Hand-over after the visit to a maintenance contractor that works in car plants and builds its own equipment.

Their people lift road wheels, totes and body panels all shift, in places laid out for walking. They want a headless two-legged robot with two arms to do it. They will build 50 a year and look after them on site.

What it must do:
- Lift 40 kg with both arms together. Most lifts are car wheels of about 20 kg; the full 40 kg comes now and then.
- Pick up a 205/45 R17 wheel (620 mm across, 205 mm wide) that lies flat on the floor, and raise it by at least 400 mm. Nothing can get under the tyre.
- Step aside with the load. It may stand on both feet while it lifts.
- Walk, arms hanging, along gangways 1 m wide between stillages.
- Weigh no more than 130 kg, for their workshop hoist.
- Stay standing and keep hold of the load when it is stopped or loses power. People work beside it, so it needs a stop on the body and one by radio.

What it must fit:
- 48 V battery supply, for the chargers they own.
- Tool flange to ISO 9409-1-40-4-M6 at the end of each arm, so that their own tools go on.

Surroundings: indoors, dry, level concrete, some dust. Loads are rubber, plastic and painted sheet, and mustn't be marked.

Service: a failed joint is changed as a unit, on site, with hand tools.

Their workshop is a small precision machining shop. No moulds or dies can be made for this run, and a few fitters do all the assembly by hand.

---

**Holding a wheel that nothing can get under**

Forks and hooks fail on a tyre lying flat, and no hand spans 620 mm. I squeeze the load between two pads, 220 mm across and faced with soft natural rubber. At a friction of 0.9, a squeeze of 330 N carries 2 × 0.9 × 330 = 594 N. The load weighs 40 × 9.81 = 392 N, so there is a factor of 1.5.

That squeeze sizes the arms, which measure 400 mm to the elbow and 590 mm on to the pad:
- Shoulder roll, arm straight: 330 N × 0.99 m = 327 N m.
- Arm rotation, elbow square: 330 N × 0.59 m = 195 N m.
- Elbow, 20 kg on a level forearm: 196 N × 0.59 m = 116 N m, about 130 with the forearm's own weight.

**Reaching the floor without a waist**

A waist joint would carry the load alone with 40 × 9.81 × 0.6 m = 235 N m, which means one more large drive. Hips that bend to 135 degrees make it unnecessary.

With a thigh of 410 mm, a shank of 425 mm and the ankle 125 mm up, a deep squat puts the hips at 125 + 425 cos 24.5° + 410 cos 73° = 632 mm. The trunk leans 57 degrees, which puts the shoulders about 477 mm higher. The wheel's middle lies some 600 mm ahead of the ankles, so the nearly straight arms slant forward and bring the pad centres to about 185 mm. The pads then bear on the upper part of the 205 mm tyre. Rising with bent elbows carries the pads to about 650 mm.

**Five sizes of joint cartridge**

Sixteen axes get a closed cartridge: strain wave gear of 160:1, frameless motor, spring-applied brake, hollow shaft and drive board. Output is motor torque × 160 × 0.75, within the gear's limit.

| Drive | Axes | Rated / peak, N m | Brake, N m |
|---|---|---|---|
| 32 | knee, elbow | 120 / 261 | 240 |
| 32B | shoulder pitch | 120 / 261 | 480 |
| 32L | hip roll, shoulder roll | 174 / 484 | 480 |
| 40 | hip pitch | 198 / 396 | 480 |
| 25 | hip yaw, arm rotation | 114 / 229 | 320 |

The 32B is a 32 with the brake of the 32L.

Hip pitch is estimated at 168 N m with a wheel and 261 N m with 40 kg (290 as that lift starts). A wheel stays within the motor's rating; the full load uses its short-term torque. In the squeeze the shoulder roll and arm rotation motors also work above their rating, so their brakes hold while the robot carries. How long elbow, shoulder pitch and hip roll may exceed their rated torque has to be worked out.

**The hip yaw is the tight spot**

A size 32 would suit the yaw better. With its 124 mm body and a 4 mm wall it needs a radius of 66 mm, but the thigh's barrel leaves 138 − 73 = 65 mm. So the yaw gets the size 25 in a 94 mm housing.

That axis leans with the trunk. On one leg with 40 kg it is asked for an estimated 100 N m at 8 degrees of lean. The controller therefore lifts a foot only at 8 degrees or less, and deep bends are made on both feet.

**Ankle power in the shank**

Two rotary drives at each ankle would put two 124 mm drums, with over 2 kg of bought parts each, above a sole plate 144 mm wide. I use two 12 × 4 ball screws in the shank instead. They push round rams and links, the rear one on the ankle yoke and the front one on a post on the foot.

A newton metre on the screw gives 1,260 N. On the 55 mm pitch lever the motor gives 1.2 × 1,260 × 0.055 = 83 N m rated and 270 N m peak.

Robot and load weigh (100 + 40) × 9.81 = 1,373 N. On both feet, with the weight at the toe edge, each ankle carries 687 × 0.213 = 146 N m, and its brake holds about 190. On one foot the same place would ask 292 N m, above the peak. Load cells in the sole let the controller keep the weight further back.

**Metal for the load, printed skin for the rest**

Without moulds or dies, the links are milled from 7075, the joint pieces are turned, and the arm tubes are drawn 6061. The shapes follow from that: pockets open to one side, and corner radii that a cutter can reach.

The trunk is a box of 6061 plates. A shelf and a 14 mm tie bar close the squeeze between the two shoulders.

The forearm tube is 60 mm outside and 56 inside. At its upper screw holes the squeeze gives 330 N × 0.43 m = 142 N m on a net modulus of about 4,500 mm³, so 32 MPa.

The shank stands outboard of its foot, so one-legged standing bends its neck. The neck is 17 mm thick and sees about 64 MPa at its screws. The hip plate, 16 mm thick, is estimated at 100 MPa, still to be tested. Fatigue at the screw holes of both must be calculated first.

Covers are PA12, printed in powder with 2 mm walls and painted. The flat covers on hips and shanks are laser-cut 5052 sheet.

**Stopping without falling**

Every one of the twenty axes has a spring-applied brake. The stop button and the radio receiver act on a safety relay. It first tells the computer to put both feet down; 1.5 s later it opens the contactors and the robot stands rigid. A spring-return switch under the hood frees the arms or the legs for recovery, with load and trunk held up.

**Power and cables**

The pack gives 48 V × 20 Ah = 960 Wh and feeds six outlets, each fused at 15 A. A 2.2 ohm resistor on the pelvis takes the braking energy when the pack is full: 56.5² / 2.2 = 1,450 W.

One cable runs from drive board to drive board along each limb. Through the hollow shafts of the arms and the hip roll it runs as loose cores, which take the twist. At the hip pitch an 8 mm cable crosses in a free arch. Its tightest bend is estimated at 38 mm.

**Wrist and tool flange**

The wrist is set by hand and clamped by one M8 screw, which saves a drive at the end of the arm. Without that screw the hand would come off, so a 2 mm plate with two screws of its own covers the head. The key passes through a hole in the plate. The screw can back out by only 0.5 mm, which frees the wrist and leaves 10 mm of thread in the block. The ISO flange sits in the wrist block, and a force sensor between flange and pad shows a load that begins to slip.

**Assembly and service**

Drives are built and closed first. The trunk is built up on the pelvis. Hips, legs and arms are each built on the bench, with the cable threaded before a joint closes, and are then hung on the trunk: hip, leg, arm.

Large drives are held by eight screws behind the link and eight on the output. The size 25 drives sit inside the arm tube and the yaw housing, held by dowels with pull threads, so those joints must be opened first. Dowel holes reamed through two pieces keep those pieces a pair.

**Check against the brief**

- 40 kg in both arms: grip and short-term joint torques are met by the sums above, except the shoulder pitch (below). The friction of 0.9 is to be tested on the real loads, and so is the balance with 40 kg held well forward, which brings the weight close to the toes.
- Wheel from the floor, raised 400 mm: met for travel, about 460 mm. The hold on the tyre's upper part is to be tested.
- Stepping with the load: to be tested, within the limits on lean and foot pressure. Hip roll needs an estimated 190 N m on one leg, above its rated 174.
- 1 m gangway: the robot is 842 mm over the shoulders, which leaves 79 mm on each side. Whether the sway of its walk stays within that is to be tested. A slow step shifts the weight by at least 147 − 72 = 75 mm, which leaves only 4 mm, so the feet must be set closer together.
- 130 kg: the budget is 100 kg, but the pieces as drawn add up to about 115. To be weighed. At 115 kg the laden weight on the legs, and the hip, ankle and shank figures above with it, rise by about a tenth.
- Standing and holding when stopped: to be tested. The shoulder pitch is the closest, with an estimated 235 N m at full reach. The 32's own brake would hold 240, only 2% more, so this drive has the 32L's brake of 3 N m, which makes it 8 mm longer. Its flat gear's peak of 261 N m sets the limit, so the 235 must be checked on a weighed arm.
- Standing when power fails: missed in mid-step. The brakes then close at once with one foot in the air, and the robot can fall. A reserve battery, cut off by the same safety relay, must power the robot until that foot is down; its size and weight have to be worked out.
- Stops on the body and by radio: met.
- 48 V: met, if their chargers end at the pack's 54.6 V; to be asked. Tool flange: met (four M6 on 40 mm, 25 mm pilot). A tool with a locating pin wouldn't go on without the standard's 6 mm dowel hole, so the wrist block has it, below the pilot bore.
- Joint changed on site with hand tools: met for the large drives. The size 25 takes longer, and its dowels press into drive and link alike: one side's holes must be changed to slip, or a new drive needs reaming on site. If hub and link of the 32L and 40 were reamed together, a new drive would need reaming on site. They are bored singly in one jig instead, and the dowels are pressed into the link and slip into 6.1 mm holes in the hub. The screws' friction carries 410 N m. At the peak of 484 the dowels take the other 74, and even one alone carries 235: 410 + 235 = 645 N m. The ankle motors are bonded into the shank, so there the whole shank is changed.
- Unmarked loads: soft rubber faces, to be tested on paint.
- All shift: missed on one charge. Open brakes and computers alone take 144 + 50 W, which empties 960 Wh in 5 hours. It needs a larger pack, or charging breaks if the buyer agrees.
- Dust: the gears are sealed, but the fans need a filter and the rams wipers, which aren't in the model.
- 50 a year: the hours for machining and fitting are still to be added up.

The hip cable is a weak spot too. It bends to under 5 diameters where moving cables want about 7.5, so it needs a wider arch, then a life test.

The model that follows doesn't have the reserve battery, the wider cable arch, the slip holes for the size 25, the filters or the wipers. Please don't release it for building until they are in.

design.py (build123d, millimetres) builds the pieces and their assembly, and ends with product, the parts list, where each made piece names the folder of its shop programs. Its other words: bodies: what moves as one, the first standing still; joins: how the copies of a body hold; joints: a tree, each at 0 in the pose drawn; stops: copies that meet at the end of a range; loops: pins that close a linkage; couples: gears, screws, belts and cables; cables: drawn only; order: each copy with the way it comes from, and how far; show: about six seconds of the product at work; beside: lies by the product; yearly: how many are made in a year; spec: the ratings, loads, sizes and flows of such a product; drives: what moves each axis; tools: tool points with their payload; balances: it walks, flies, swims or balances; tolerances: datums, sizes and fits that matter, by piece. Part 1 of 5:

FILE: design.py
"""Every link is drawn upright, for the left side, about the axis that it turns on: x outward, y to the rear, z up.
The trunk is drawn about the middle of the hip axis."""
import math
from bisect import bisect
from collections import defaultdict, namedtuple
from functools import cache
from itertools import accumulate

from build123d import *


# ---------------------------------------------------------------- skeleton
ROLL_X = 125  # hip roll axis
YAW_X, YAW_Y = 240, 138  # hip yaw axis
HIP_X = 250  # middle of the thigh
THIGH, SHANK = 410, 425
FOOT_X, ANKLE_Z = 103, 125  # the foot stands inboard of its shank
SHOULDER_X, SHOULDER_Y, SHOULDER_Z = 345, 197, 572
ARM_Y = -14  # the arm hangs a little before the shoulder pitch axis
UPPER_ARM, FOREARM, HAND = 400, 530, 60

RANGES = {"hip roll": (-20, 20), "hip yaw": (-20, 20), "hip pitch": (-15, 135), "knee": (0, 110), "ankle pitch": (-25, 30),
          "ankle roll": (-18, 18), "shoulder pitch": (-60, 170), "shoulder roll": (-15, 110), "arm rotation": (-90, 90),
          "elbow": (0, 130), "wrist": (-20, 20)}
LEAN, LIST = 58, -5
POSE = {"left": {"hip roll": 9, "hip yaw": -1, "hip pitch": 93.5, "knee": 49.9, "shoulder pitch": 42, "shoulder roll": 4, "arm rotation": -2, "elbow": 53, "wrist": 0},
        "right": {"hip roll": 2.5, "hip yaw": -2, "hip pitch": 95, "knee": 56, "shoulder pitch": 42.5, "shoulder roll": 0.5, "arm rotation": -2, "elbow": 48.5, "wrist": 0}}
WHEEL_AT, TYRE_R, TYRE_W, RIM_R = (20, -605), 310, 205, 216
LIFT_SLANT = (14, 18)

# ---------------------------------------------------------------- skin
WALL, SEAM = 2, 0.5  # printed covers, and the gap between two of them
BLUNT = 1.2  # a wall that would run out to a knife edge ends so much sooner
SHRINK_ROOM = 0.5  # the far screw hole of a long cover is so much wider
GROOVE_W, GROOVE_DEEP = 1, 0.5  # a seam within one cover
CHEST_Y, BACK_Y, FLANK_Y = 128, 258, (152, 236)
PANEL_X, TRUNK_X, TRUNK_TOP = 167, 236, 534
WAIST_X, WAIST_Y, WAIST_Z, CHIN_Z, CHIN_RISE, TAIL_Z = 70, 160, 135, 158, 32, -90
TRUNK = [(209, TRUNK_TOP + 30), (TRUNK_X, 370, 600), (206, 157, 55), (WAIST_X, WAIST_Z, 45), (WAIST_X, TAIL_Z, 25)]
BUTTON_Y, BUTTON_Z, BUTTON_X, BUTTON_HOLE = 195, (388, 348), 220, 22
NOSE_R, NOSE_Y, NOSE_Z = 67, 140, (-52, 79)
SHOULDER_R, COWL_X, LIGHT_W = 76, 176, 8
HUMP = {-40: 2, -10: 9, 25: 21, 60: 31, 90: 32, 115: 27, 135: 15}  # its rise above the shoulder's round, by degrees from the front
HUMP_ROWS = [(0, 1), (60, 1), (80, 0.97), (100, 0.85), (120, 0.45), (140, 0.1), (160, 0), (180, 0)]  # x, share of that rise
HOOD, HOOD_FOOT, WING_X = [(279, 584), (299, 530), (308, 474), (309, 438)], 404, 216
VISOR, VISOR_TILT, VISOR_T = [(112, -72), (122, 30, 70), (100, 86, 26)], 25, 1.2
FORK_X, DRUM_W = COWL_X + LIGHT_W + 2, 92
# Rows of the shoulder fork: x, front, rear, fullness in front, fullness behind
FORK = [(FORK_X, -76, 76, 2, 2), (225, -76, 76, 2, 2), (265, -78, 77, 2.6, 2.2), (300, -85, 78, 5, 2.6), (320, -86, 78, 5.5, 2.7), (SHOULDER_X, -86, 78, 5.5, 2.7)]
ARM_D, ARM_BORE, ELBOW_R, ELBOW_CAP, ELBOW_IN, ELBOW_SEAM, ELBOW_OUT = 90, 84, 67, -36, -54, 30, 56
FORE_R, WRIST_R, FORE_SEAM, FORE_END, WRIST_ARCH = 55, 38, -148, -523, (30, 20)
CHEEK_Z, CHEEK_W = -96, 40
PAD_R, PAD_X, PAD_FACE, BLOCK_R, BLOCK_X = 110, -68, 3, 28, (-30, 20)
HIP_R, KNEE_R, LEG_OUT, LEG_IN, LEG_ROUND = 66, 73, 39, -44, 10
BARREL_R, HIP_DOME, HIP_PLATE_T = 73, (59, -55.5), 16
THIGH_BACK, THIGH_SEAM, HIP_PLATE_Y, THIGH_WALL_END = 5, -262, 105, (15.5, -28)
LENS_AT, LENS_R, HIP_LENS_AT = (75, -475), 116, (94, 67)  # the cap on the inside of the knee, and the seam inside the hip
HIP_Z, HIP_BACK, HIP_END, YAW_R = 78, 215, -27, 47
CAP_X, CAP_H, CAP_Y = (-52, 68), 90, 252
SHANK_Y, SHANK_ROUND, SHANK_TOP, SHANK_TIP, NOTCH_X, NOTCH_Z = 66, 30, -78, -45, 19, -296
SHIN = [(-32, 6), (-56, 14), (-80, 17), (-122, 14), (-164, 7), (-204, 0)]  # z, how far the guard stands forward
SHIN_EYE_Z, SHANK_SLOT = -72, (20, 5, -228)  # the slot in the inner plate: long, wide, z
FOOT_W, TOE_Y, HEEL_Y, DECK_Z = 72, -213, 130, -88
BRACKET_X, BRACKET_R, HEEL_R = 50, 38, 46

# ---------------------------------------------------------------- rotary drives; z = 0 is the output bearing's face, and the motor lies below it
Drive = namedtuple("Drive", "size d body ring_bore ring_split ring_d hub_d out_pcd out_m out_n stack_pcd stack_l spline_d spline_w cup_d end boss_z boss_pcd boss_m boss_n boss_bore "
                            "shield_d motor_d motor_top motor_l rotor_d rotor_bore brake_d brake_l brake_pcd floor wall rated peak speed")
# Rated and peak are the motor's torques x RATIO x 0.75, within the gear's limits. Each motor is wound for its peak torque at 30 A or less, and its speed, in degrees
# a second, is what that winding reaches on 48 V: 48 V x 30 A / peak torque gives 191 in the sizes 32 and 25, 126 in the 32L and 156 in the 40. The sums hold for 40 kg at the pads.
# Flat gear, 1.0 N m motor, brake 240 N m: elbow 130, and the knee.
LARGE = Drive(size="32", d=124, body=90, ring_bore=55, ring_split=84, ring_d=120, hub_d=76, out_pcd=65, out_m=5, out_n=8, stack_pcd=100, stack_l=20,
              spline_d=110, spline_w=8, cup_d=82, end=-35, boss_z=-13, boss_pcd=40, boss_m=6, boss_n=10, boss_bore=26, shield_d=91, motor_d=85, motor_top=-38, motor_l=18,
              rotor_d=67, rotor_bore=60, brake_d=54, brake_l=10, brake_pcd=43, floor=-57, wall=2.5, rated=120, peak=261, speed=180)
# Long high-torque cup, 1.45 N m motor, brake 480 N m: hip roll 190 on one leg, shoulder roll 345 in the squeeze with straight arms, which the brake holds while it carries.
HEAVY = LARGE._replace(size="32L", stack_l=25, spline_w=14, end=-55, boss_m=8, boss_n=8, motor_top=-58, motor_l=27, brake_l=18, floor=-86, rated=174, peak=484, speed=120)
# The size 32 with the 32L's brake, 480 N m, and its motor 8 further back: shoulder pitch 235 at full reach, where the flat gear's peak of 261 sets the limit.
HOLDING = LARGE._replace(size="32B", motor_top=-46, brake_l=18, floor=-65)
# Flat size 40 gear, 1.65 N m motor, brake 480 N m: hip pitch 168 with the wheel, 261 with 40 kg in its place, and 290 as that lift starts.
WIDE = LARGE._replace(size="40", d=139, body=110, stack_pcd=120, spline_d=135, spline_w=10, cup_d=102, end=-47, boss_z=-20, boss_m=8, boss_n=8, shield_d=111,
                      motor_d=105, motor_top=-50, rotor_d=87, rotor_bore=80, brake_d=70, brake_pcd=58, floor=-69, rated=198, peak=396, speed=150)
# The largest gear that the 90 arm tube and the 94 yaw housing take, 0.95 N m motor, brake 320 N m: arm rotation 195 in the squeeze with square elbows, which the brake holds
# while it carries. The yaw axis leans with the trunk, so the robot bends only on both feet: the controller lifts a foot at 8 degrees of lean or less, where 40 kg ask 100 of the yaw.
SMALL = Drive(size="25", d=85, body=70, ring_bore=20, ring_split=64.1, ring_d=85, hub_d=64, out_pcd=42, out_m=8, out_n=8, stack_pcd=75, stack_l=45,
              spline_d=85, spline_w=8, cup_d=64, end=-42, boss_z=-13, boss_pcd=30, boss_m=6, boss_n=8, boss_bore=20, shield_d=67, motor_d=60, motor_top=-52, motor_l=23,
              rotor_d=40, rotor_bore=32, brake_d=46, brake_l=14, brake_pcd=38, floor=-90, wall=6.5, rated=114, peak=229, speed=180)
RATIO, STACK_M, STACK_WELL = 160, 4, 4.4
RING_PCD, RING_M, RING_LIP, OUT_START, MOUNT_THREAD = 105, 5, 7, 22.5, 11.5  # RU85: 55 x 120 x 15, eight counterbored holes for M5 on 105 outside, eight M5 on 65 inside
SMALL_SEAT, SMALL_SEAT_L, SPLINE_PILOT, RING_PILOT = SMALL.d + 0.06, 56, 2, (69, 1.5)  # the small drive's bore in a link, and the pilots that centre its rings on one another
RING_W, HUB_T, FLANGE_T, RADIAL_Z, TAIL_SUNK, BELL_FLOOR = 15, 3, 7, -24, 1.5, -11.5
FLANGE_Z, HEAVY_FLANGE_Z = LARGE.end - FLANGE_T, HEAVY.end - FLANGE_T
MAIN_BEARING, TAIL_BEARING, SHAFT_SEAL = (20, 32, 7), (17, 26, 5), (20, 26, 4)  # 6804 and 6803 on k5 journals, in G6 seats: the first is bonded there, the second floats
SHAFT_BORE, WAVE_SEAT, FLATS, MAGNET_SEAT, TUBE_D, TUBE_BORE, BUSH_BORE = 14, 19, 17.4, 16, 13, 12, 9  # an XT30 plug, 11.5 across its corners, passes the tube
TUBE_TOP, TUBE_BUSH_L, GUIDE_RING, GUIDE_ARM = -1, 3, (19, 6, 11), (5, 7, 10)  # the guide's ring and arms: across, and from what height over the board to what
CODE_D, CODE_T, CODE_GAP, CODE_HUB = 30, 1, 1.3, (20, 3.1)  # nonius rings, 1.28 pole pitch: their field dies out within 2 mm, so each chip reads only its own
BOARD_D, BOARD_HOLE, BOARD_PCD, BOARD_GAP, BOARD_T = 70, 15, 62, 2.5, 1.6
SOCKET_R, MOTOR_WAY, BRAKE_WAY, BRAKE_SIDE = 21, 13, 7, 124  # the board's power sockets; the housing's notches for the plugged leads, and the angle of the brake's
LEAD_IN, PRESS, PILOT, SLIP, FLOAT, DOWEL_FIT = 0.5, 0.03, 0.02, 0.04, 0.2, 0.02  # chamfer at each seat; what a shaft has more, or less, than its bore
BOND = 0.12  # off the rotor shaft's flats in the wave generator: retaining compound fills it
DOWEL_D, RING_DOWEL, FRAME_DOWEL = 6, 12, 20
FLANGE_PIN_PCD, FLANGE_PIN_DEEP, FLANGE_PIN_HOLE = 55, 6, 6.1  # two dowels are pressed into the small output bearing's flange, and slip into the link

# ---------------------------------------------------------------- trunk frame
ROLL_Y, PELVIS_Y, PELVIS_FLOOR, NECK_X, NECK_Z, BELT_Z = 189, (133, 186), 8, 60, 170, 50
WAIST_T, FRAME_Y, PITCH_X, SIDE_T, PANEL_T, PANEL_TOP = 16, (138, 250), 184, 13, 3, 545
SIDE_X, ROLL_WEB, TIE_D = (PITCH_X + FLANGE_Z - SIDE_T, PITCH_X + FLANGE_Z), 14, 14
SIDE_Z, SIDE_R, SHELF_Z, LAMP_R, LAMP_BORE, SPACER = NECK_Z + WAIST_T, 72, (488, 500), 68, 126, 3
BATTERY, BATTERY_Y = (254, 100, 150), 194  # 2 clear of each side plate
COMPUTER, COMPUTER_AT, FAN = (110, 28, 90), (60, 495), (60, 10)
CAMERA, CAMERA_Y, CAMERA_Z = (25, 25, 90), 78, 5
POWER_BOARD, POWER_AT, CONTACTORS_AT, FUSES_AT = (130, 104), (-50, 392), ((70, 410), (62, 467)), ((70, 358), (70, 379))
RELAY, RELAY_Y, RELAY_LUG = (120, 98, 22.5), 194, 65
RADIO, RADIO_AT, RESISTOR, RESISTOR_Z = (54, 30, 20), (-60, 468), (112, 26, 12), 156
CONTROL_X, VENTS_X, SERVICE_Y, SERVICE_NUT = 105, range(22, 86, 7), CHEST_Y + 4, (8, 10, 2.5)  # under the hood; behind the chest's slot
SOCKETS = {"plus": (56, 15), "between": (56, 0), "minus": (56, -15), "service": (57, -32), "charge": (-49, 44), "power": (-58, -22), "relay": (-58, -6),
           "first coil": (-58, 10), "second coil": (-58, 24), "left computer": (57, 32), "right computer": (46, 27), "left light": (15, 46), "right light": (-15, 46),
           "left arm": (34, 44), "right arm": (-32, 44), "left hip": (42, -44), "left knee": (27, -44), "right hip": (12, -44), "right knee": (-3, -44),
           "left leg bus": (-18, -46), "right leg bus": (-28, -46), "left arm bus": (3, 46), "right arm bus": (-5, 46), "buses": (-44, -46),
           "resistor": (15, 33), "release": (-42, -34)}  # on the power board
IMU_BOARD, IMU_HOLES, FOOT_BOARD, PANEL_NUT = (36, 24), 28, (40, 50), (BUTTON_HOLE, 26, 4)

# ---------------------------------------------------------------- legs
LEG_FACE, YAW_FACE, YAW_NOSE, YAW_BEARING = 28, 65, (8, BARREL_R + 2 - YAW_Y), (65, 85, 10)
OUTER, HIP_PLATE_X = (LEG_FACE + SEAM, 36.5), (LEG_FACE + SEAM, LEG_FACE + SEAM + HIP_PLATE_T)  # the plates that the knee and hip drives turn
KNEE_WEB, HIP_WEB = 14, 8
LINK_POCKET = 16
THIGH_IN, HIP_IN = LEG_FACE + FLANGE_Z - KNEE_WEB, LEG_FACE + WIDE.end - FLANGE_T - HIP_WEB
THIGH_POCKET, THIGH_RIB, HATCH = (6, -2, 33), (-285, -238, 19), (-18, 26, -232, -112)  # the pocket: its front wall, its rear and its floor
YAW_WAYS = (135, -125)  # degrees: the leg cable's holes into and out of the yaw housing
HIP_NOTCH, HIP_NOTCH_L, ENTRY_R, ENTRY_SLANT = 120, 35, 70, 64  # its notch in the thigh cover: degrees from the rear, and length; it crosses that radius at that slant
KNEE_RIM, KNEE_PAD_Z, KNEE_RIB_W, RELIEF = (22, 63.5), -99, 16, 0.3  # the shank's neck is 17 thick: 188 N m of the inboard foot give 64 MPa at its screws
BLOCK_W, BLOCK_Y, RAM_Y, RAM_D, RAM_L, RAM_NOSE = 32, 62, 33, 35, 128, 14
MOTOR_BLOCK, GUIDE_BLOCK, SHANK_SCREW_Y, SHANK_SCREW_Z, BRAKE_Z = (-131, -85), (-252, -212), 24, (-92, -217), -101
# A newton metre on the screw gives 1260 N at the ram, after friction: on 55 in pitch, on 103 in roll. The brakes hold 190 N m in pitch; the wheel asks 81 of each ankle, and 40 kg 146.
ROLL_MOTOR = SMALL._replace(motor_d=50, motor_top=BRAKE_Z - SMALL.brake_l - 1, rotor_d=33, rotor_bore=26, rated=70, peak=225, speed=175)
PITCH_MOTOR = ROLL_MOTOR._replace(motor_l=42, rated=83, peak=270, speed=230)  # its 3.9 N m at 30 A leave 245 degrees a second on 48 V
THRUST, RAM_BUSH, KEY_Z, SCREW_D, SCREW_LEAD, SCREW_END, BALL_NUT = (10, 30, 14), (35, 39, 15), -232, 12, 4, -251, (25.5, 24, 20, 10)
KEY_D, KEY_HEAD, KEY_DEPTH, STROKES = 8, (11, 3), 3.3, ((62, 116.5), (36.5, 120.5))  # where the key may stand on the rear and on the front ram
ANKLE_BOARD_Z, SIDE_Y, SKIN_T, RETAINER_T = -289, 36, 2, 3
LEVER, LINK_L, LINK_T, EYE_R, SPHERE, CLEVIS, LINK_PIN = 55, 107, 7, 13, (15, 19), 18, 8
TAPER, PIVOT_L, PIVOT_HEAD, SENSOR = (20, 42, 15), 73, (26, 2.5), (38, 8, 26, 16)
YOKE_HUB, YOKE_T, YOKE_Y, YOKE_CHEEK, PLUG_LUG = (23, 27), 23, (63, 91), 9, (8, 10)
FRONT_Y, FRONT_POCKET, REAR_Y, FIN_X, DECK_T, SKIRT_Z, SOLE_Z = (40, 60), 12, (94, 120), (42, 50), 7, -112, (-114, -119)
REAR_TOE, HEEL_BACK, DECK_HOLE = (23, 61, -64), HEEL_Y + 6, (53, 102)  # the rear bracket's foot: half its width, its tip and its top
ROLL_PIN_L = REAR_Y[0] - FRONT_Y[1] + 2 * TAPER[2] + SENSOR[3] - 1
CELLS, CELL_D, POST_X, POST_T = [(x, y) for x in (-38, 38) for y in (-172, 76)], 30, (52, 92), 22

# ---------------------------------------------------------------- arms
# The squeeze bends the laps with 230 N m and the forearm plate with 170: 90 MPa at most in their net sections.
ARM_FACE, JOINT_R, PLATE_T, LUG_W, LUG_Z, LUG_T, TONGUE_T, FOOT_T = 30, 62, 16, 28, (64, 112), 19, 24, 14
ROLL_FACE, PLUG_T, PLUG_L, PLUG_BORE = ARM_FACE + FLANGE_Z - HEAVY_FLANGE_Z, 10, 50, 74
LAP = [(y, z) for y in (-17, 17) for z in (76, 100)]
TUBE_Z = (-63, -UPPER_ARM + ELBOW_R + 2)
HUB_X, HUB_W, CHEEK_T = (PITCH_X + 1 - SHOULDER_X, -113), 44, 14
FORE_PLATE, FORE_TOP, ROOT_X, ROOT_W, ROOT_Z, FORE_TUBE, SPIGOT_L, SPIGOT_BORE = (ARM_FACE + 1, 41), 45, 24, 34, (-88, -140), (60, 56), 40, 44
WRIST_HEAD, WRIST_TONGUE, WRIST_BORE, WRIST_GAP, WRIST_EAR = (66, 22), (17, 15), 8.4, 18, 18
PAYLOAD, SQUEEZE = 40, 330  # newtons at each pad: its soft natural rubber grips at a friction of 0.9 or more, so the pair holds 1.5 times the payload
GAUGE, GAUGE_WAY = (54, 17), (-19.5, 4)  # the force sensor under each pad; its lead's way through the wrist
TOOL_PCD, TOOL_PILOT = 40, 25  # ISO 9409-1-40-4-M6
KEEPER_T, KEYHOLE = 2, 7.5  # the plate over the wrist's screw, and its hole for the key


# ================================================================ modelling tools
CUT, KEEP = Mode.SUBTRACT, Mode.INTERSECT
FAR = 700


def polar(r, degrees, about=(0, 0)):
    return about[0] + r * math.cos(math.radians(degrees)), about[1] + r * math.sin(math.radians(degrees))


def tangent(r, point, turn):
    """Where a line from the point touches the circle about the origin; turn: 1 on its anticlockwise side."""
    return polar(r, math.degrees(math.atan2(point[1], point[0]) + turn * math.acos(r / math.hypot(*point))))


def circle_of(d, count, start=0, about=(0, 0)):
    return [polar(d / 2, start + 360 * k / count, about) for k in range(count)]


def grid(us, vs):
    return [(u, v) for u in us for v in vs]


def both(u):
    return -u, u


def outline(*corners):
    """A face through corners (u, v) or (u, v, radius)."""
    points, runs = [Vector(*c[:2]) for c in corners], []
    for k, (corner, p) in enumerate(zip(corners, points)):
        a, b = (points[k - 1] - p).normalized(), (points[(k + 1) % len(points)] - p).normalized()
        half, r = math.radians(a.get_angle(b)) / 2, corner[2] if len(corner) > 2 else 0
        runs.append([p + a * (r / math.tan(half)), p + (a + b).normalized() * (r / math.sin(half) - r), p + b * (r / math.tan(half))] if r else [p])
    edges = [Edge.make_three_point_arc(*run) for run in runs if len(run) == 3]
    edges += [Edge.make_line(a[-1], b[0]) for a, b in zip(runs, runs[1:] + runs[:1]) if (a[-1] - b[0]).length > 1e-5]
    face = Face(Wire(edges))
    return face if face.normal_at().Z > 0 else -face


def mirrored(*half):
    """An outline from the corners of its right half."""
    return outline(*half, *[(-c[0], *c[1:]) for c in half[::-1] if c[0]])


def oblong(u0, u1, v0, v1, r=0):
    return outline((u0, v0, r), (u1, v0, r), (u1, v1, r), (u0, v1, r))


def disc(r, at=(0, 0)):
    return Face(Wire.make_circle(r, Plane(origin=at)))


def grown(face, by):
    face = Face(face.faces()[0].outer_wire().offset_2d(by)) if by else face.faces()[0]
    return face if face.normal_at().Z > 0 else -face


def blended(radius, *faces, less=()):
    """Faces united, less others, with their corners rounded."""
    with BuildSketch() as s:
        add(faces)
        for face in less:
            add(face, mode=CUT)
        sharp = [v for v in s.vertices() if turn_at(s.edges(), v) > 3]
        if radius and sharp:
            fillet(sharp, radius)
    return s.sketch


def turn_at(edges, vertex):
    ways = [e.tangent_at(t) * (1 - 2 * t) for e in edges for t in (0, 1) if (e.position_at(t) - Vector(vertex)).length < 1e-4]
    return 180 - ways[0].get_angle(ways[1])


def prism(face, axis, a, b):
    """The face, drawn in (y, z), (x, z) or (x, y), from a to b along the axis "x", "y" or "z"."""
    a, b = sorted((a, b))
    plane = {"x": Plane.YZ.offset(a), "y": Plane.XZ.offset(-b), "z": Plane.XY.offset(a)}[axis]
    solids = [Solid.extrude(plane * f, plane.z_dir * (b - a)) for f in face.faces()]
    return solids[0] if len(solids) == 1 else Compound(solids)


def along_x(face, a, b, mode=Mode.ADD):
    add(prism(face, "x", a, b), mode=mode)


def along_y(face, a, b, mode=Mode.ADD):
    add(prism(face, "y", a, b), mode=mode)


def along_z(face, a, b, mode=Mode.ADD):
    add(prism(face, "z", a, b), mode=mode)


def block(xs, ys, zs, mode=Mode.ADD):
    along_z(oblong(*xs, *ys), *zs, mode)


def facing(way, at=(0, 0, 0)):
    """A place whose z points the way named."""
    return Pos(*at) * {"+z": Rot(), "-z": Rot(180, 0, 0), "+y": Rot(-90, 0, 0), "-y": Rot(90, 0, 0), "+x": Rot(90, 90, 0), "-x": Rot(90, -90, 0)}[way]


def flipped(place):
    """The same place on the other side."""
    p = Plane(place)
    return Plane((-p.origin.X, p.origin.Y, p.origin.Z), (p.x_dir.X, -p.x_dir.Y, -p.x_dir.Z), (-p.z_dir.X, p.z_dir.Y, p.z_dir.Z)).location


def profile(*corners):
    """A section through corners (radius, z). A third number rounds that corner; a negative one chamfers it."""
    points = []
    for k, c in enumerate(corners):
        if len(c) > 2 and c[2] < 0:
            for near in (corners[k - 1], corners[(k + 1) % len(corners)]):
                step = -c[2] / math.dist(c[:2], near[:2])
                points.append((c[0] + (near[0] - c[0]) * step, c[1] + (near[1] - c[1]) * step))
        else:
            points.append(c)
    return outline(*points)


def revolved(*corners):
    return Solid.revolve(Plane.XZ * profile(*corners), 360, Axis.Z)


def turned(*corners, at=Location(), mode=Mode.ADD):
    add(at * revolved(*corners), mode=mode)


def seat(d, depth, at, lead_in=LEAD_IN):
    """A bore with its lead-in, from the place given into the work."""
    turned((0, 0), (d / 2 + lead_in, 0), (d / 2, -lead_in), (d / 2, -depth), (0, -depth), at=at, mode=CUT)


def sleeve(bore, d, a, b, edge=0, at=Location(), mode=Mode.ADD):
    turned((bore / 2, a), (d / 2, a, -edge), (d / 2, b, -edge), (bore / 2, b), at=at, mode=mode)


def level(shape, axis, at):
    """The edges that lie in that plane."""
    k = "xyz".index(axis)
    return [e for e in shape.edges() if all(abs(tuple(e.position_at(t))[k] - at) < 1e-3 for t in (0, 0.4, 1))]


def other_hand(part):
    with BuildPart() as p:
        add(part)
        mirror(about=Plane.YZ, mode=Mode.REPLACE)
    return p.part


# ---------------------------------------------------------------- screws and their holes
CAP, BUTTON, SUNK, FORMING, DOWEL = "ISO4762", "ISO7380", "ISO10642", "TAPPING", "DIN 7979"
PITCH = {2.5: 0.45, 3: 0.5, 4: 0.7, 5: 0.8, 6: 1, 8: 1.25}
CLEARANCE = {2.5: 2.9, 2.9: 3.4, 3: 3.4, 4: 4.5, 5: 5.5, 6: 6.6, 8: 9}
COUNTERBORE = {2.5: 5.5, 2.9: 6.5, 3: 6.5, 4: 8, 5: 10, 6: 11, 8: 15}
POINT = math.tan(math.radians(31))  # of a 118 degree drill
Screws = namedtuple("Screws", "norm d length grip seats")


def spot(way, height, at):
    """A place at that height along the way's axis; at gives the two other coordinates."""
    xyz = list(at)
    xyz.insert("xyz".index(way[1]), height)
    return facing(way, xyz)


def screws(norm, d, length, grip, way, height, spots):
    """A set of screws whose heads look that way and bear at that height. grip: how much they pass before the thread begins."""
    return Screws(norm, d, length, grip, [spot(way, height, at) for at in spots])


def joined(*sets):
    return sets[0]._replace(seats=[place for s in sets for place in s.seats])


def moved(place, s):
    return s._replace(seats=[place * own for own in s.seats])


def radial(norm, d, length, grip, r, z, angles):
    return Screws(norm, d, length, grip, [Rot(0, 0, a) * facing("+x", (r, 0, z)) for a in angles])


def cut_at(s, *corners):
    hole = revolved(*corners)
    add([place * hole for place in s.seats], mode=CUT)


def clearance(s, well=0, past=0, wider=0):
    """Clearance holes with their countersinks; well: how deep the head is sunk."""
    r, head = (CLEARANCE[s.d] + wider) / 2, 1.12 * s.d if s.norm == SUNK else COUNTERBORE[s.d] / 2
    mouth = [(0, well), (head + well, well)] if s.norm == SUNK else [(0, well), (head, well), (head, 0)] if well else [(0, 0)]
    cut_at(s, *mouth, (r, r - head if s.norm == SUNK else 0), (r, -s.grip - past), (0, -s.grip - past))


def tapped(s, through=0):
    """Tapped holes: blind with their run-out, or through so much."""
    r, pitch, top = s.d / 2, PITCH[s.d], -s.grip + (0.6 if through else 0)
    core, thread = r - pitch / 2, -s.length - 2 * pitch
    if through:
        cut_at(s, (0, top), (r, top), (r, -s.grip - through), (0, -s.grip - through))
    else:
        cut_at(s, (0, top), (r, top), (r, thread), (core, thread), (core, thread - 2 * pitch), (0, thread - 2 * pitch - core * POINT))


def dowels(way, height, spots, length=FRAME_DOWEL):
    """Pull dowels whose outer ends look that way and lie at that height."""
    return screws(DOWEL, DOWEL_D, length, 0, way, height, spots)


def ring_dowels(r, z, angles):
    return radial(DOWEL, DOWEL_D, RING_DOWEL, 0, r, z, angles)


def reamed(s, blind=False):
    """The holes of dowels: right through, or blind with the drill's run-out."""
    r, end = (s.d - DOWEL_FIT) / 2, -s.length - 0.5
    floor = [(r - 0.09, end), (r - 0.09, end - 1), (0, end - 1 - (r - 0.09) * POINT)] if blind else [(0, end)]
    cut_at(s, (0, 7), (r, 7), (r, end), *floor)


def pilot_holes(s):
    """For screws that form their own thread in a printed boss."""
    cut_at(s, (0, -s.grip), (0.4 * s.d, -s.grip), (0.4 * s.d, -s.length - 2), (0, -s.length - 2))


def posts(s, reach=90, d=11):
    """Bosses round the screws, from what they stand on out to the cover's wall."""
    return [place * Solid.make_cylinder(d / 2, reach, Plane.XY.offset(-s.grip)) for place in s.seats]


def bosses(s, reach, d=9):
    """Bosses that take the screws' threads."""
    return [place * Solid.make_cylinder(d / 2, reach, Plane.XY.offset(-s.grip - reach)) for place in s.seats]


def hollowed(body, room, *keep):
    """A cover: its outer body less the room inside, in which some bosses are left standing."""
    add(body)
    add(room.cut(*keep) if keep else room, mode=CUT)


@cache
def make_screw(norm, d, length):
    r, tip = d / 2, [(0, -length), (d / 2, -length, -0.12 * d)]
    head, high = {CAP: ({3: 2.75, 4: 3.5, 5: 4.25, 6: 5, 8: 6.5}.get(d), d), BUTTON: (min(0.95 * d, 7), 0.55 * d), SUNK: (1.12 * d, 0), FORMING: (2.8, 2.2)}[norm]
    with BuildPart() as p:
        if norm == SUNK:
            turned(*tip, (r, r - head), (head, 0), (0, 0))
        elif norm == CAP:
            turned(*tip, (r, 0), (head, 0), (head, high, -0.1 * d), (0, high))
        else:
            turned(*tip, (r, 0), (head, 0), (head, 0.15 * high), (0.8 * head, 0.65 * high), (0.5 * head, high), (0, high))
        along_z(outline(*circle_of(0.7 * d, 6)), high - 0.4 * d, high, CUT)
    return p.part


# ---------------------------------------------------------------- lofted bodies
def section(x, y0, y1, z0, z1, n, mid):
    """The outline across X at x: y0 to y1 wide at height mid, z0 to z1 high. n: 2 an ellipse, 3 full, 6 nearly square (above, below)."""
    y, half, edges = (y0 + y1) / 2, (y1 - y0) / 2, []
    for high, power in zip((z1 - mid, z0 - mid), n):
        turns = [k * math.pi / 400 for k in range(401)]
        rise = [abs(math.sin(t)) ** (2 / power) if 0 < k < 400 else 0 for k, t in enumerate(turns)]
        fine = [Vector(x, y + half * math.copysign(abs(math.cos(t)) ** (2 / power), math.cos(t)), mid + high * r) for t, r in zip(turns, rise)]
        run = [0, *accumulate((b - a).length for a, b in zip(fine, fine[1:]))]
        spots = [(bisect(run, s := run[-1] * k / 12) - 1, s) for k in range(1, 12)]
        points = [fine[0], *(fine[i] + (fine[i + 1] - fine[i]) * ((s - run[i]) / (run[i + 1] - run[i])) for i, s in spots), fine[-1]]
        ways = [Vector(0, 0, way * high).normalized() * (run[-1] / 12) for way in (1, -1)]
        edges.append(Edge.make_spline(points, ways, parameters=list(range(13)), scale=False))
    return Wire(edges)


def between(rows, x):
    """The row at x, between the given ones."""
    k = min(max(bisect([r[0] for r in rows], x) - 1, 0), len(rows) - 2)
    t = (x - rows[k][0]) / (rows[k + 1][0] - rows[k][0])
    return [a + (b - a) * t for a, b in zip(rows[k], rows[k + 1])]


# ================================================================ the skin: outer bodies, and with a wall the room inside them
@cache
def trunk_body(wall=0):
    plan = mirrored((PANEL_X, CHEST_Y, 40), (TRUNK_X + 4, FLANK_Y[0]), (TRUNK_X + 4, FLANK_Y[1]), (PANEL_X, BACK_Y, 40))
    with BuildPart() as p:
        along_y(grown(mirrored(*TRUNK), -wall), 0, FAR)
        along_z(grown(plan, -wall), -FAR, FAR, KEEP)
        fillet([e for e in p.edges() if e.bounding_box().size.Y < 30 and e.center().Z < TRUNK_TOP and e.center().Y > SHOULDER_Y
                and not (abs(e.center().X) < PANEL_X + 8 and e.bounding_box().size.X < 0.01 and e.center().Z > CHIN_Z + 40)
                and not (e.bounding_box().size.X < 0.01 and e.bounding_box().size.Z < 0.01)], 6 - wall)
    return p.part


def cowl_section(x, rise, wall):
    """Round about the shoulder axis, with the hump on it, and down the back as a hood."""
    points = [polar(SHOULDER_R - wall + rise * h, 180 - a, (SHOULDER_Y, SHOULDER_Z)) for a, h in HUMP.items()]
    points += [(y - wall, z + 0.5 * wall * (z == HOOD[-1][1])) for y, z in HOOD]
    slope = (HOOD[-1][1] - HOOD_FOOT) / (HOOD[-1][0] - BACK_Y)
    foot = (BACK_Y - 15 + wall, HOOD_FOOT - (15 - wall) * slope + 1.2 * wall)
    corners = [points[-1], foot, (points[0][0], foot[1]), points[0]]
    return Wire([Edge.make_spline([Vector(x, *p) for p in points], parameters=[0, 4, 9, 14, 18.5, 22.3, 25.3, 29.5, 35, 40.5, 44]),
                 *(Edge.make_line((x, *a), (x, *b)) for a, b in zip(corners, corners[1:]))])


@cache
def cowl_body(wall=0):
    end = HUMP_ROWS[-1][0]
    return Solid.make_loft([cowl_section(x, between(HUMP_ROWS, abs(x))[1], wall) for x in range(-end, end + 1, 20)])


@cache
def fork_body(wall=0):
    """About the roll axis: round at the light ring, fuller toward the two cheeks, and closed as a barrel."""
    start, r, wires = FORK_X - wall, SHOULDER_R - wall, []
    for k in range(11):
        x, front, rear, n_front, n_rear = between(FORK, start + (SHOULDER_X - start) * k / 10)
        wires.append(Rot(-90, 0, 0) * section(x - SHOULDER_X, -r, r, front + wall, rear - wall, (n_rear, n_front), 0))
    with BuildPart() as p:
        add(Solid.make_loft(wires))
        half = Face(wires[-1]) & prism(oblong(-FAR, FAR, 0, FAR), "x", -1, 1)
        add(Solid.revolve(half.faces()[0], 180, Axis.Y))
    return p.part


@cache
def elbow_body(wall=0):
    with BuildPart() as p:
        turned((0, ELBOW_IN + wall), (ELBOW_R - wall, ELBOW_IN + wall, 14 - wall), (ELBOW_R - wall, ELBOW_SEAM + wall), (0, ELBOW_SEAM + wall), at=facing("+x"))
        along_z(disc(ARM_D / 2 - wall), 20 + wall, ELBOW_R + 1 + wall)
    return p.part


def fore_r(z):
    return FORE_R + (WRIST_R - FORE_R) * z / FORE_END


@cache
def forearm_body(wall=0):
    """The root of the tapered forearm, and the flat cheek that carries it on the elbow."""
    with BuildSketch() as cheek:
        add([disc(ELBOW_R), mirrored((CHEEK_W + 7, -20), (CHEEK_W - 6, FORE_SEAM + 4))])
        fillet([v for v in cheek.vertices() if -100 < v.Y < -20], 60)
    face, end = ELBOW_OUT - wall, FORE_SEAM - wall
    with BuildPart() as p:
        along_x(grown(cheek.sketch, -wall), 20, face)
        fillet(level(p.part, "x", face), 9 - wall)
        along_y(outline((face + 6, CHEEK_Z + 12 + wall), (FAR, CHEEK_Z), (FAR, -FAR), (10, -FAR), (10, CHEEK_Z + wall - 2 * (face - 10))), -FAR, FAR, CUT)
        turned((0, -12), (fore_r(-12) - wall, -12), (fore_r(end) - wall, end), (0, end))
    return p.part


@cache
def thigh_outline():
    lean = 180 - math.degrees(math.asin((KNEE_R - HIP_R) / THIGH))
    with BuildSketch() as s:
        add([outline(polar(HIP_R, lean), polar(KNEE_R, lean, (0, -THIGH)), (THIGH_BACK, -THIGH), (THIGH_BACK, 0)), disc(BARREL_R), disc(KNEE_R, (0, -THIGH))])
        fillet([v for v in s.vertices() if abs(v.X - THIGH_BACK) < 0.01], 25)
        fillet([v for v in s.vertices() if v.X < -HIP_R and -BARREL_R < v.Y < -10], 120)
    return s.sketch


def shank_section(wall=0, forward=0):
    return oblong(-LEG_OUT + wall, LEG_OUT - wall, -SHANK_Y - forward + wall, SHANK_Y - wall, SHANK_ROUND - wall)


def hip_outline(end=HIP_END):
    """The curved hip seen from above, about the roll axis."""
    x = YAW_X - ROLL_X
    return outline((end, ROLL_Y + 1, 4 * (end == HIP_END)), (end, HIP_BACK, 4 * (end == HIP_END)), (x + YAW_R, HIP_BACK, 76), (x + YAW_R, YAW_Y - YAW_R, YAW_R),
                   (x - YAW_R, YAW_Y - YAW_R, YAW_R), (x - YAW_R, ROLL_Y + 1, 12))


def foot_outline():
    return mirrored((FOOT_W - 12, HEEL_Y, 14), (FOOT_W, 30, 200), (FOOT_W, TOE_Y, 45))


# ================================================================ rotary drives, in five sizes
def back(g):
    return g.floor - g.wall


def board_z(g):
    return back(g) - BOARD_GAP


def flange_z(g):
    return g.end - FLANGE_T


def spline_z(g):
    """The circular spline's face that the gear ring lies on."""
    return g.end + g.spline_w


def stack_screws(g):
    """They hold the drive together: the small one from its output bearing, the others from the housing's flange."""
    if g is SMALL:
        return screws(CAP, STACK_M, g.stack_l, -STACK_WELL - g.end, "+z", -STACK_WELL, circle_of(g.stack_pcd, 12, 15))
    head = flange_z(g) + STACK_WELL
    return screws(CAP, STACK_M, g.stack_l, spline_z(g) - head, "-z", head, circle_of(g.stack_pcd, 2))


def ring_screws(g):
    """The large output bearing's own eight, into the gear ring."""
    return screws(CAP, RING_M, 16 if g is WIDE else 20, RING_W - RING_M - 0.4, "+z", -RING_M - 0.4, circle_of(RING_PCD, 8, OUT_START))


def mount_screws(g, web):
    """From behind the link's web, through eight of the circular spline's twelve holes, into the gear ring. Class 12.9: their friction carries 600 N m."""
    grip, spots = web + spline_z(g) - flange_z(g), [polar(g.stack_pcd / 2, a) for a in range(0, 360, 30) if a % 90]
    return screws(CAP, RING_M, 5 * ((grip + MOUNT_THREAD) // 5), grip, "-z", flange_z(g) - web, spots)


def boss_screws(g):
    """Class 12.9: their friction carries 380 N m in the size 32, 550 in the 32L and 40, and 160 in the 25, where two places of the circle go to dowels."""
    spots = [at for at in circle_of(g.boss_pcd, g.boss_n) if g is not SMALL or at not in circle_of(g.boss_pcd, 2)]
    return screws(CAP, g.boss_m, 16, 4, "-z", g.boss_z - 4, spots)


def brake_screws(g):
    return screws(SUNK, 3, 12 if g is SMALL else 8, g.wall, "-z", back(g), circle_of(g.brake_pcd, 2))


def board_screws(g, guided=False):
    grip = BOARD_T + GUIDE_ARM[2] * guided
    return screws(BUTTON, 2.5, 16 if guided else 6, grip, "-z", board_z(g) - grip, BOARD_SPOTS)


def output_screws(g, norm, length, grip):
    """Through the next link and the hub's flange, into the output bearing. The small bearing has no hub before it."""
    return screws(norm, g.out_m, length, grip - HUB_T * (g is SMALL), "+z", grip, circle_of(g.out_pcd, g.out_n, OUT_START))


def output_dowels(length=FRAME_DOWEL):
    """In the sizes 32L and 40 they are pressed into the link and slip into the hub's flange. One alone adds 235 N m to the 410 of the eight screws' friction."""
    return dowels("+z", length, circle_of(HEAVY.out_pcd, 2), length)


BOARD_SPOTS = circle_of(BOARD_PCD, 3, 90)
RING_DOWELS = ring_dowels(ARM_D / 2, RADIAL_Z, range(0, 360, 60))
BOSS_KEYS = dowels("-z", SMALL.boss_z - 4, circle_of(SMALL.boss_pcd, 2), RING_DOWEL)  # they key the small flexspline to its bearing, and add 220 N m
FLANGE_KEYS = dowels("+z", HUB_T - FLANGE_PIN_DEEP + RING_DOWEL, circle_of(FLANGE_PIN_PCD, 2), RING_DOWEL)  # they key that bearing to a link, and add 400 N m


def drive_seat(g, at, web, sunk=0, room=0):
    """What a link needs for a large drive: its pilot bore, the screws' holes, and room for the gear if the link is that thick."""
    if sunk:
        seat(room or g.d + 0.6, sunk, at * Pos(0, 0, flange_z(g) + sunk))
    seat(g.body, web, at * Pos(0, 0, flange_z(g)))
    clearance(moved(at, mount_screws(g, web)._replace(grip=web)))


def output_seat(g, at, face, s, well=0, bore=16):
    """What a link needs on a drive's output: the recess that pilots the hub, the screws' holes and the cable's."""
    seat(g.hub_d, HUB_T - face, at * facing("-z", (0, 0, face)))
    clearance(s, well)
    if bore:
        sleeve(0, bore, 0, s.grip + well + 1, at=at, mode=CUT)


@cache
def make_output_bearing_inner(g):
    """The small one is the output flange itself: the flexspline is screwed to its back."""
    with BuildPart() as p:
        if g is SMALL:
            sleeve(g.ring_bore, g.hub_d - SLIP, g.boss_z, HUB_T, LEAD_IN)
            thread_holes(boss_screws(g))
            thread_holes(output_screws(g, CAP, 12, HUB_T))
            reamed(joined(BOSS_KEYS, FLANGE_KEYS), blind=True)
        else:
            sleeve(g.ring_bore, g.ring_split - 0.1, -RING_W, 0)
            tapped(output_screws(g, CAP, 16, 0), through=RING_W)
    return p.part


@cache
def make_output_bearing_outer(g):
    with BuildPart() as p:
        sleeve(g.ring_split, g.ring_d, -RING_W, 0, 0.5)
        if g is SMALL:
            sleeve(0, RING_PILOT[0], -RING_W, RING_PILOT[1] + 0.3 - RING_W, mode=CUT)
        s = stack_screws(g) if g is SMALL else ring_screws(g)
        clearance(s, well=s.d + 0.4)
    return p.part


def stack_sets(g):
    return [stack_screws(g)] if g is SMALL else [stack_screws(g), mount_screws(g, 0)]


def output_hub_section(g):
    """The cable tube stops on its shoulder. The small one is a plain sleeve, which centres the flexspline in the bearing."""
    spigot, flange, bore = (g.ring_bore - SLIP) / 2, (g.hub_d - SLIP) / 2, (TUBE_D + 0.05) / 2
    low, rim = (g.boss_z - 4, [(spigot, HUB_T, -LEAD_IN)]) if g is SMALL else (g.boss_z, [(spigot, 0), (flange, 0), (flange, HUB_T, -LEAD_IN)])
    return [(bore, low, -LEAD_IN), (spigot, low, -LEAD_IN), *rim, (bore, HUB_T, -1), (bore, 0), (TUBE_BORE / 2, 0), (TUBE_BORE / 2, TUBE_TOP), (bore, TUBE_TOP)]


@cache
def make_output_hub(g):
    with BuildPart() as p:
        turned(*output_hub_section(g))
        if g is not SMALL:
            tapped(boss_screws(g), through=HUB_T - g.boss_z)
            clearance(output_screws(g, CAP, 16, HUB_T))
        if g in (HEAVY, WIDE):
            cut_at(output_dowels(), (0, 7), (FLANGE_PIN_HOLE / 2, 7), (FLANGE_PIN_HOLE / 2, -FRAME_DOWEL - 1), (0, -FRAME_DOWEL - 1))
    return p.part


def code_z(g):
    """The face of the output's magnet ring."""
    return board_z(g) - BOARD_T - CODE_GAP


def tube_end(g):
    return code_z(g) - CODE_T - CODE_HUB[1]


@cache
def make_cable_tube(g):
    """It turns with the output, keeps the cable off the rotor, and carries the output's magnet ring. A bush in the drive board bears it, 1 from that ring."""
    with BuildPart() as p:
        sleeve(TUBE_BORE, TUBE_D, tube_end(g), TUBE_TOP)
    return p.part

@cache
def make_cable_guide():
    """It stands still on the drive board's screws, and keeps the cores off the tube's turning rim. They enter by its slit and are tied to it, so their bend never moves."""
    (d, low, top), (wide, under, high) = GUIDE_RING, GUIDE_ARM
    with BuildPart() as p:
        turned((BUSH_BORE / 2, low, 1.5), (d / 2, low), (d / 2, top, 2.4), (BUSH_BORE / 2, top, 2.4))
        for at in BOARD_SPOTS:
            along_z(oblong(d / 2 - 2, BOARD_PCD / 2, *both(wide / 2)).rotate(Axis.Z, math.degrees(math.atan2(at[1], at[0]))), under, high)
            along_z(disc(3, at), 0, high)
            along_z(disc(CLEARANCE[2.5] / 2, at), 0, high, CUT)
        block(both(1.5), (-d, 0), (0, top), CUT)
    return p.part


@cache
def make_flexspline(g):
    r, boss, z = g.cup_d / 2, 21 if g is SMALL else (g.ring_bore - SLIP) / 2, g.boss_z
    with BuildPart() as p:
        turned((g.boss_bore / 2, z), (boss, z), (boss, z - 3), (r, z - 3, 1.5), (r, g.end + 0.5), (r - 0.8, g.end + 0.5), (r - 0.8, z - 4), (g.boss_bore / 2, z - 4))
        clearance(boss_screws(g))
        if g is SMALL:
            reamed(BOSS_KEYS)
    return p.part


@cache
def make_circular_spline(g):
    with BuildPart() as p:
        sleeve(g.cup_d + 0.2, g.spline_d - PILOT, g.end, g.end + g.spline_w, 0.4)
        if g is SMALL:
            sleeve(g.cup_d + 0.2, g.shield_d - PILOT, g.end - SPLINE_PILOT + 0.2, g.end + g.spline_w + SPLINE_PILOT)
        for s in stack_sets(g):
            clearance(s)
    return p.part


def flats(across, low, high, mode=Mode.ADD):
    """The two flats by which the rotor shaft drives a hub."""
    along_z(disc(WAVE_SEAT / 2 + 1).cut(oblong(*both(FAR), *both(across / 2))), low, high, mode)


@cache
def make_wave_generator(g):
    r, e = g.cup_d / 2 - 0.9, g.end
    with BuildPart() as p:
        turned((WAVE_SEAT / 2, e + 4), (18, e + 4), (18, e + 1), (r, e + 1), (r, e + 8, -0.5), (14, e + 8), (14, e + 11), (WAVE_SEAT / 2, e + 11))
        flats(FLATS, e + 4, e + 11)
    return p.part


def gear_ring_section(g):
    top, end, web = -RING_W + 3, g.end - 3, spline_z(g)
    if g is SMALL:
        r, pilot, deep, spigot, lip = (g.d - SLIP) / 2, g.shield_d / 2, web + SPLINE_PILOT + 1, (RING_PILOT[0] - PILOT) / 2, RING_PILOT[1] - RING_W
        return [(r, web, -LEAD_IN), (r, -RING_W, -0.3), (spigot, -RING_W), (spigot, lip, -0.3), (pilot - 0.6, lip), (pilot - 0.6, deep + 1), (pilot, deep), (pilot, web, -0.3)]
    waist, bore = g.spline_d / 2 + 2, g.cup_d / 2 + 2.5
    if g is WIDE:  # a lip before the cup takes the bearing's screws
        lip, bore = RING_PCD / 2 - RING_M, RING_PCD / 2 + 3
        neck = g.stack_pcd / 2 + 4.5
        outside, inside = [(waist, web + 3, -LEAD_IN), (neck, web + 3), (neck, top, -LEAD_IN)], [(lip, -RING_W), (lip, -RING_W - RING_LIP), (bore, -RING_W - RING_LIP)]
    else:
        outside, inside = [(waist, -RING_W - 3), (g.d / 2, -RING_W - 3, -LEAD_IN), (g.d / 2, top, -0.3)], [(bore, -RING_W)]
    return [(waist, end, -LEAD_IN), *outside, (g.ring_d / 2, top, -0.3), (g.ring_d / 2, -RING_W), *inside, (bore, web), (g.spline_d / 2, web), (g.spline_d / 2, end, -LEAD_IN)]


@cache
def make_gear_ring(g):
    """Lies between output bearing and circular spline. It centres them; the large ones take the screws of both, and the small one the link's dowels."""
    with BuildPart() as p:
        turned(*gear_ring_section(g))
        if g is SMALL:
            clearance(stack_screws(g))
            reamed(RING_DOWELS._replace(length=RING_DOWEL + 1))
        else:
            thick, mount = -RING_W - spline_z(g), mount_screws(g, 0)
            tapped(stack_screws(g), through=thick * (g is LARGE))
            tapped(ring_screws(g), through={LARGE: thick, HEAVY: 0, WIDE: RING_LIP}[g])
            tapped(mount._replace(length=mount.grip + MOUNT_THREAD), through=thick * (g is LARGE))
    return p.part


def shield_z(g):
    return g.end - SPLINE_PILOT * (g is SMALL)


def bearing_shield_section(g):
    e, top, r, step, seat_r = g.end, shield_z(g), (g.shield_d + PRESS) / 2, g.end - 1.5, (MAIN_BEARING[1] + PILOT) / 2
    return [(SHAFT_SEAL[1] / 2, e + 2.5, -0.3), (17.5, e + 2.5), (17.5, top), (r, top), (r, top - 2, -0.3), (18.5, top - 2), (18.5, step - MAIN_BEARING[2]),
            (seat_r, step - MAIN_BEARING[2], -LEAD_IN), (seat_r, step), (SHAFT_SEAL[1] / 2, step)]


@cache
def make_bearing_shield(g):
    """Parts the gear's grease from the motor, and carries the rotor's main bearing and its seal. Pressed in, it keeps the wave generator within 0.02 of the spline's axis."""
    with BuildPart() as p:
        turned(*bearing_shield_section(g))
    return p.part


def tail_z(g):
    """The face of the rotor's rear bearing that looks to the gear."""
    return back(g) + TAIL_SUNK + TAIL_BEARING[2]


def motor_housing_section(g):
    e, body, tail, seat_r, flange = g.end, (g.body - SLIP) / 2, tail_z(g), (TAIL_BEARING[1] + PILOT) / 2, (g.spline_d - PILOT) / 2
    step, ledge = -SMALL_SEAT_L if g is SMALL else flange_z(g), shield_z(g) - 2
    return [(seat_r + LEAD_IN, board_z(g)), (seat_r + LEAD_IN, back(g)), (seat_r, back(g) + LEAD_IN), (seat_r, tail), (g.motor_d / 2, tail), (g.motor_d / 2, ledge),
            (g.shield_d / 2, ledge), (g.shield_d / 2, e, -0.3), (flange, e, -LEAD_IN), (flange, step, -LEAD_IN * (g is SMALL)), (body, step), (body, board_z(g))]


def notch_z(g):
    """The top of the notches by which the leads leave the housing, to pass round the board's rim."""
    return g.floor + (5 if g is SMALL else 2)


@cache
def make_motor_housing(g):
    with BuildPart() as p:
        turned(*motor_housing_section(g))
        along_z(disc(g.body).cut(*(disc(3.5, at) for at in BOARD_SPOTS)), board_z(g), back(g), CUT)  # three bosses stand for the board
        if g is not SMALL:  # the stator's shoulder, and the floor round the bearing's boss
            sleeve(31, g.motor_d, g.motor_top - g.motor_l, tail_z(g), mode=CUT)
            sleeve(31, g.motor_d - 4, g.floor, tail_z(g), mode=CUT)
        for angle, wide in ((270, MOTOR_WAY), (BRAKE_SIDE, BRAKE_WAY)):
            add(Rot(0, 0, angle) * prism(oblong(g.brake_d / 2 - 4, g.body, *both(wide / 2), 3.25), "z", back(g), notch_z(g)), mode=CUT)
        clearance(brake_screws(g))
        if g is SMALL:
            tapped(board_screws(g))
            tapped(stack_screws(g))
        else:
            tapped(board_screws(g), through=BOARD_GAP + g.wall)
            clearance(stack_screws(g), well=STACK_WELL)
            clearance(mount_screws(g, 0))
    return p.part


def rotor_z(g):
    return g.motor_top - g.motor_l + 5, g.motor_top - 1


def rotor_shaft_section(g):
    e, low = g.end, rotor_z(g)[0]
    collar, drum, tail = e - 1.5 - MAIN_BEARING[2], (g.rotor_bore - SLIP) / 2, tail_z(g)
    wave, hub, journal, end = (WAVE_SEAT - SLIP) / 2, (WAVE_SEAT - FLOAT) / 2, (MAIN_BEARING[0] + 0.01) / 2, board_z(g) + CODE_GAP
    return [(SHAFT_BORE / 2, e + 11), (wave, e + 11, -LEAD_IN), (wave, e + 4), (journal, e + 4, -0.2), (journal, collar), (11.5, collar), (11.5, collar - 1),
            (drum, collar - 1, -0.3), (drum, low), (drum + 1, low), (drum + 1, low - 1), (hub, low - 1), (hub, tail), ((TAIL_BEARING[0] + 0.01) / 2, tail),
            ((TAIL_BEARING[0] + 0.01) / 2, tail - TAIL_BEARING[2], -0.2), ((MAGNET_SEAT - SLIP) / 2, tail - TAIL_BEARING[2]), ((MAGNET_SEAT - SLIP) / 2, end, -0.3), (SHAFT_BORE / 2, end)]


@cache
def make_rotor_shaft(g):
    with BuildPart() as p:
        turned(*rotor_shaft_section(g))
        if g is not SMALL:  # a bell, in which the brake lies
            sleeve(WAVE_SEAT - FLOAT, g.rotor_bore - 4, rotor_z(g)[0] - 1, g.end + BELL_FLOOR, mode=CUT)
        flats(FLATS - BOND, g.end + 4, g.end + 11, CUT)
        flats(FLATS, tail_z(g), g.floor + g.brake_l + 0.5, CUT)
    return p.part


@cache
def make_stator(g):
    r, low = (g.motor_d - SLIP) / 2, g.motor_top - g.motor_l
    with BuildPart() as p:
        turned((g.rotor_d / 2 + 0.5, low, 1.5), (r, low), (r, g.motor_top - 3), (r - 2, g.motor_top - 3), (r - 2, g.motor_top, 1.5), (g.rotor_d / 2 + 0.5, g.motor_top, 1.5))
    return p.part


@cache
def make_ring(bore, d, low, high):
    """Bought rings: rotors, seals, bushes, magnet rings, washers and spacers."""
    with BuildPart() as p:
        sleeve(bore, d, low, high)
    return p.part


@cache
def make_brake(g):
    top, r, bore = g.floor + g.brake_l, g.brake_d / 2, 12 if g is SMALL else 16.5
    with BuildPart() as p:
        turned((bore, g.floor), (r, g.floor), (r, top), (r - 1.5, top), (r - 1.5, top - 3.2), (bore, top - 3.2))
        cut_at(brake_screws(g), (0, 0), (1.5, 0), (1.5, -g.wall - 6.2), (0, -g.wall - 6.2))
    return p.part


@cache
def make_brake_disc(g):
    """It floats on the shaft's flats."""
    z = g.floor + g.brake_l - 3, g.floor + g.brake_l
    with BuildPart() as p:
        sleeve(WAVE_SEAT, g.brake_d - 4, *z)
        flats(FLATS + FLOAT, *z)
    return p.part


def make_bearing_ring(size, outer):
    bore, d, w = size
    split = bore + (d - bore) / 3
    return make_ring(split + 0.05, d, 0, w) if outer else make_ring(bore, split - 0.05, 0, w)


@cache
def make_rotor_code_ring():
    """Its poles look to -z, and its hub stands on the rear bearing's inner ring."""
    top = BOARD_GAP - CODE_GAP + TAIL_SUNK
    with BuildPart() as p:
        turned((MAGNET_SEAT / 2, 0), (CODE_D / 2, 0), (CODE_D / 2, CODE_T), (9.5, CODE_T), (9.5, top), (MAGNET_SEAT / 2, top))
    return p.part


CODE_SCREW = facing("+y", (0, TUBE_D / 2 + 3, -CODE_T - CODE_HUB[1] / 2))


@cache
def make_output_code_ring():
    """Its poles look to +z. A set screw holds it, so that it comes off before the board."""
    with BuildPart() as p:
        sleeve(TUBE_D + SLIP, CODE_D, -CODE_T, 0)
        sleeve(TUBE_D + SLIP, CODE_HUB[0], -CODE_T - CODE_HUB[1], 0)
        add(CODE_SCREW * prism(disc(1), "z", -4, 1), mode=CUT)
    return p.part


@cache
def make_set_screw():
    with BuildPart() as p:
        turned((0, -3), (1, -3, -0.24), (1, 0), (0, 0))
        along_z(outline(*circle_of(1.04, 6)), -1.2, 0, CUT)
    return p.part


@cache
def make_drive_board():
    """Inverter, brake output, bus and the chips that read both magnet rings. Its sockets lie flat at the rim, to clear the covers."""
    with BuildPart() as p:
        sleeve(BOARD_HOLE, BOARD_D, 0, BOARD_T)
        for at in BOARD_SPOTS:
            along_z(disc(1.35, at), 0, BOARD_T, CUT)
    return p.part


def make_upright_drive_board():
    """The same for the narrow bores of the small drives: its sockets stand upright."""
    return make_drive_board()


# ================================================================ trunk
SHOULDER = (SHOULDER_Y, SHOULDER_Z)
ROLL_AT, PITCH_AT = facing("+y", (ROLL_X, ROLL_Y, 0)), facing("+x", (PITCH_X, *SHOULDER))
POCKET_Y, PANEL_Y, LAMP_X = PELVIS_Y[0] + PELVIS_FLOOR, FRAME_Y[1] + PANEL_T, COWL_X - SPACER - BOARD_T
LAMP_SPOTS = [polar(LAMP_R, a, SHOULDER) for a in (40, 90, 140)]
NECK = screws(CAP, 8, 25, 7.5, "+z", NECK_Z + 7.5, grid((-42, 0, 42), (146, 174)))
SIDE_FOOT = screws(CAP, 8, 25, 7.5, "-z", SIDE_Z - 7.5, grid([SIDE_X[0] + SIDE_T / 2], (152, 194, 236)))
NECK_DOWELS, SIDE_DOWELS = dowels("+z", NECK_Z + 10, grid(both(30), [160])), dowels("-z", SIDE_Z - 10, grid([SIDE_X[0] + SIDE_T / 2], (173, 215)))
TIE_AT = polar(SIDE_R - 7.5, 115, SHOULDER)
TIE, TIE_PLACE = screws(CAP, 6, 25, SIDE_T, "+x", SIDE_X[1], [TIE_AT]), spot("+x", 0, TIE_AT)
RELAY_SCREWS = screws(BUTTON, 3, 10, 3, "+z", SHELF_Z[1] + 3, grid(both(RELAY_LUG), [RELAY_Y]))
SHELF = screws(CAP, 5, 25, SIDE_T, "+x", SIDE_X[1], grid((165, 225), [sum(SHELF_Z) / 2]))
PANEL = screws(BUTTON, 4, 12, PANEL_T, "+y", PANEL_Y, grid([SIDE_X[0] + SIDE_T / 2], (222, 345, 475)))
PACK = screws(CAP, 5, 20, 10.5, "-z", SIDE_Z - 10.5, grid([120], (160, 228)))
CHEST_SLOT = (*both(5), SHOULDER_Z - 228, SHOULDER_Z - 200)
CHEST_TABS = screws(BUTTON, 4, 12, 4, "+x", SIDE_X[1] + 4, grid([150], (228, 460)))
BACK_TABS = screws(BUTTON, 4, 12, 4, "+x", SIDE_X[1] + 4, grid([238], (280, 380)))
FLANK = screws(BUTTON, 4, 12, 4, "+x", SIDE_X[1] + 4, grid([194], (226, 478)))
CHIN = screws(BUTTON, 4, 12, 4, "+x", NECK_X + 4, [(147, 100)])
TAIL = screws(BUTTON, 4, 12, 4, "+x", NECK_X + 4, [(173, 100)])
TAIL_FOOT = screws(BUTTON, 4, 12, 4, "-z", -NECK_X - 4, [(0, 174)])
NOSE = screws(FORMING, 2.9, 19, PELVIS_FLOOR, "+y", POCKET_Y, grid(both(34), (-34, 52)))
CAMERA_SCREWS = screws(CAP, 3, 45, POCKET_Y - CAMERA_Y - CAMERA[1], "+y", POCKET_Y, [(0, CAMERA_Z + z) for z in both(22.5)])
ROLL_FRONT = ROLL_Y + HEAVY_FLANGE_Z - ROLL_WEB
ROLL_CAP = screws(BUTTON, 3, 10, 3, "-y", ROLL_FRONT - 3, [polar(61, a, (ROLL_X, 0)) for a in both(80)])
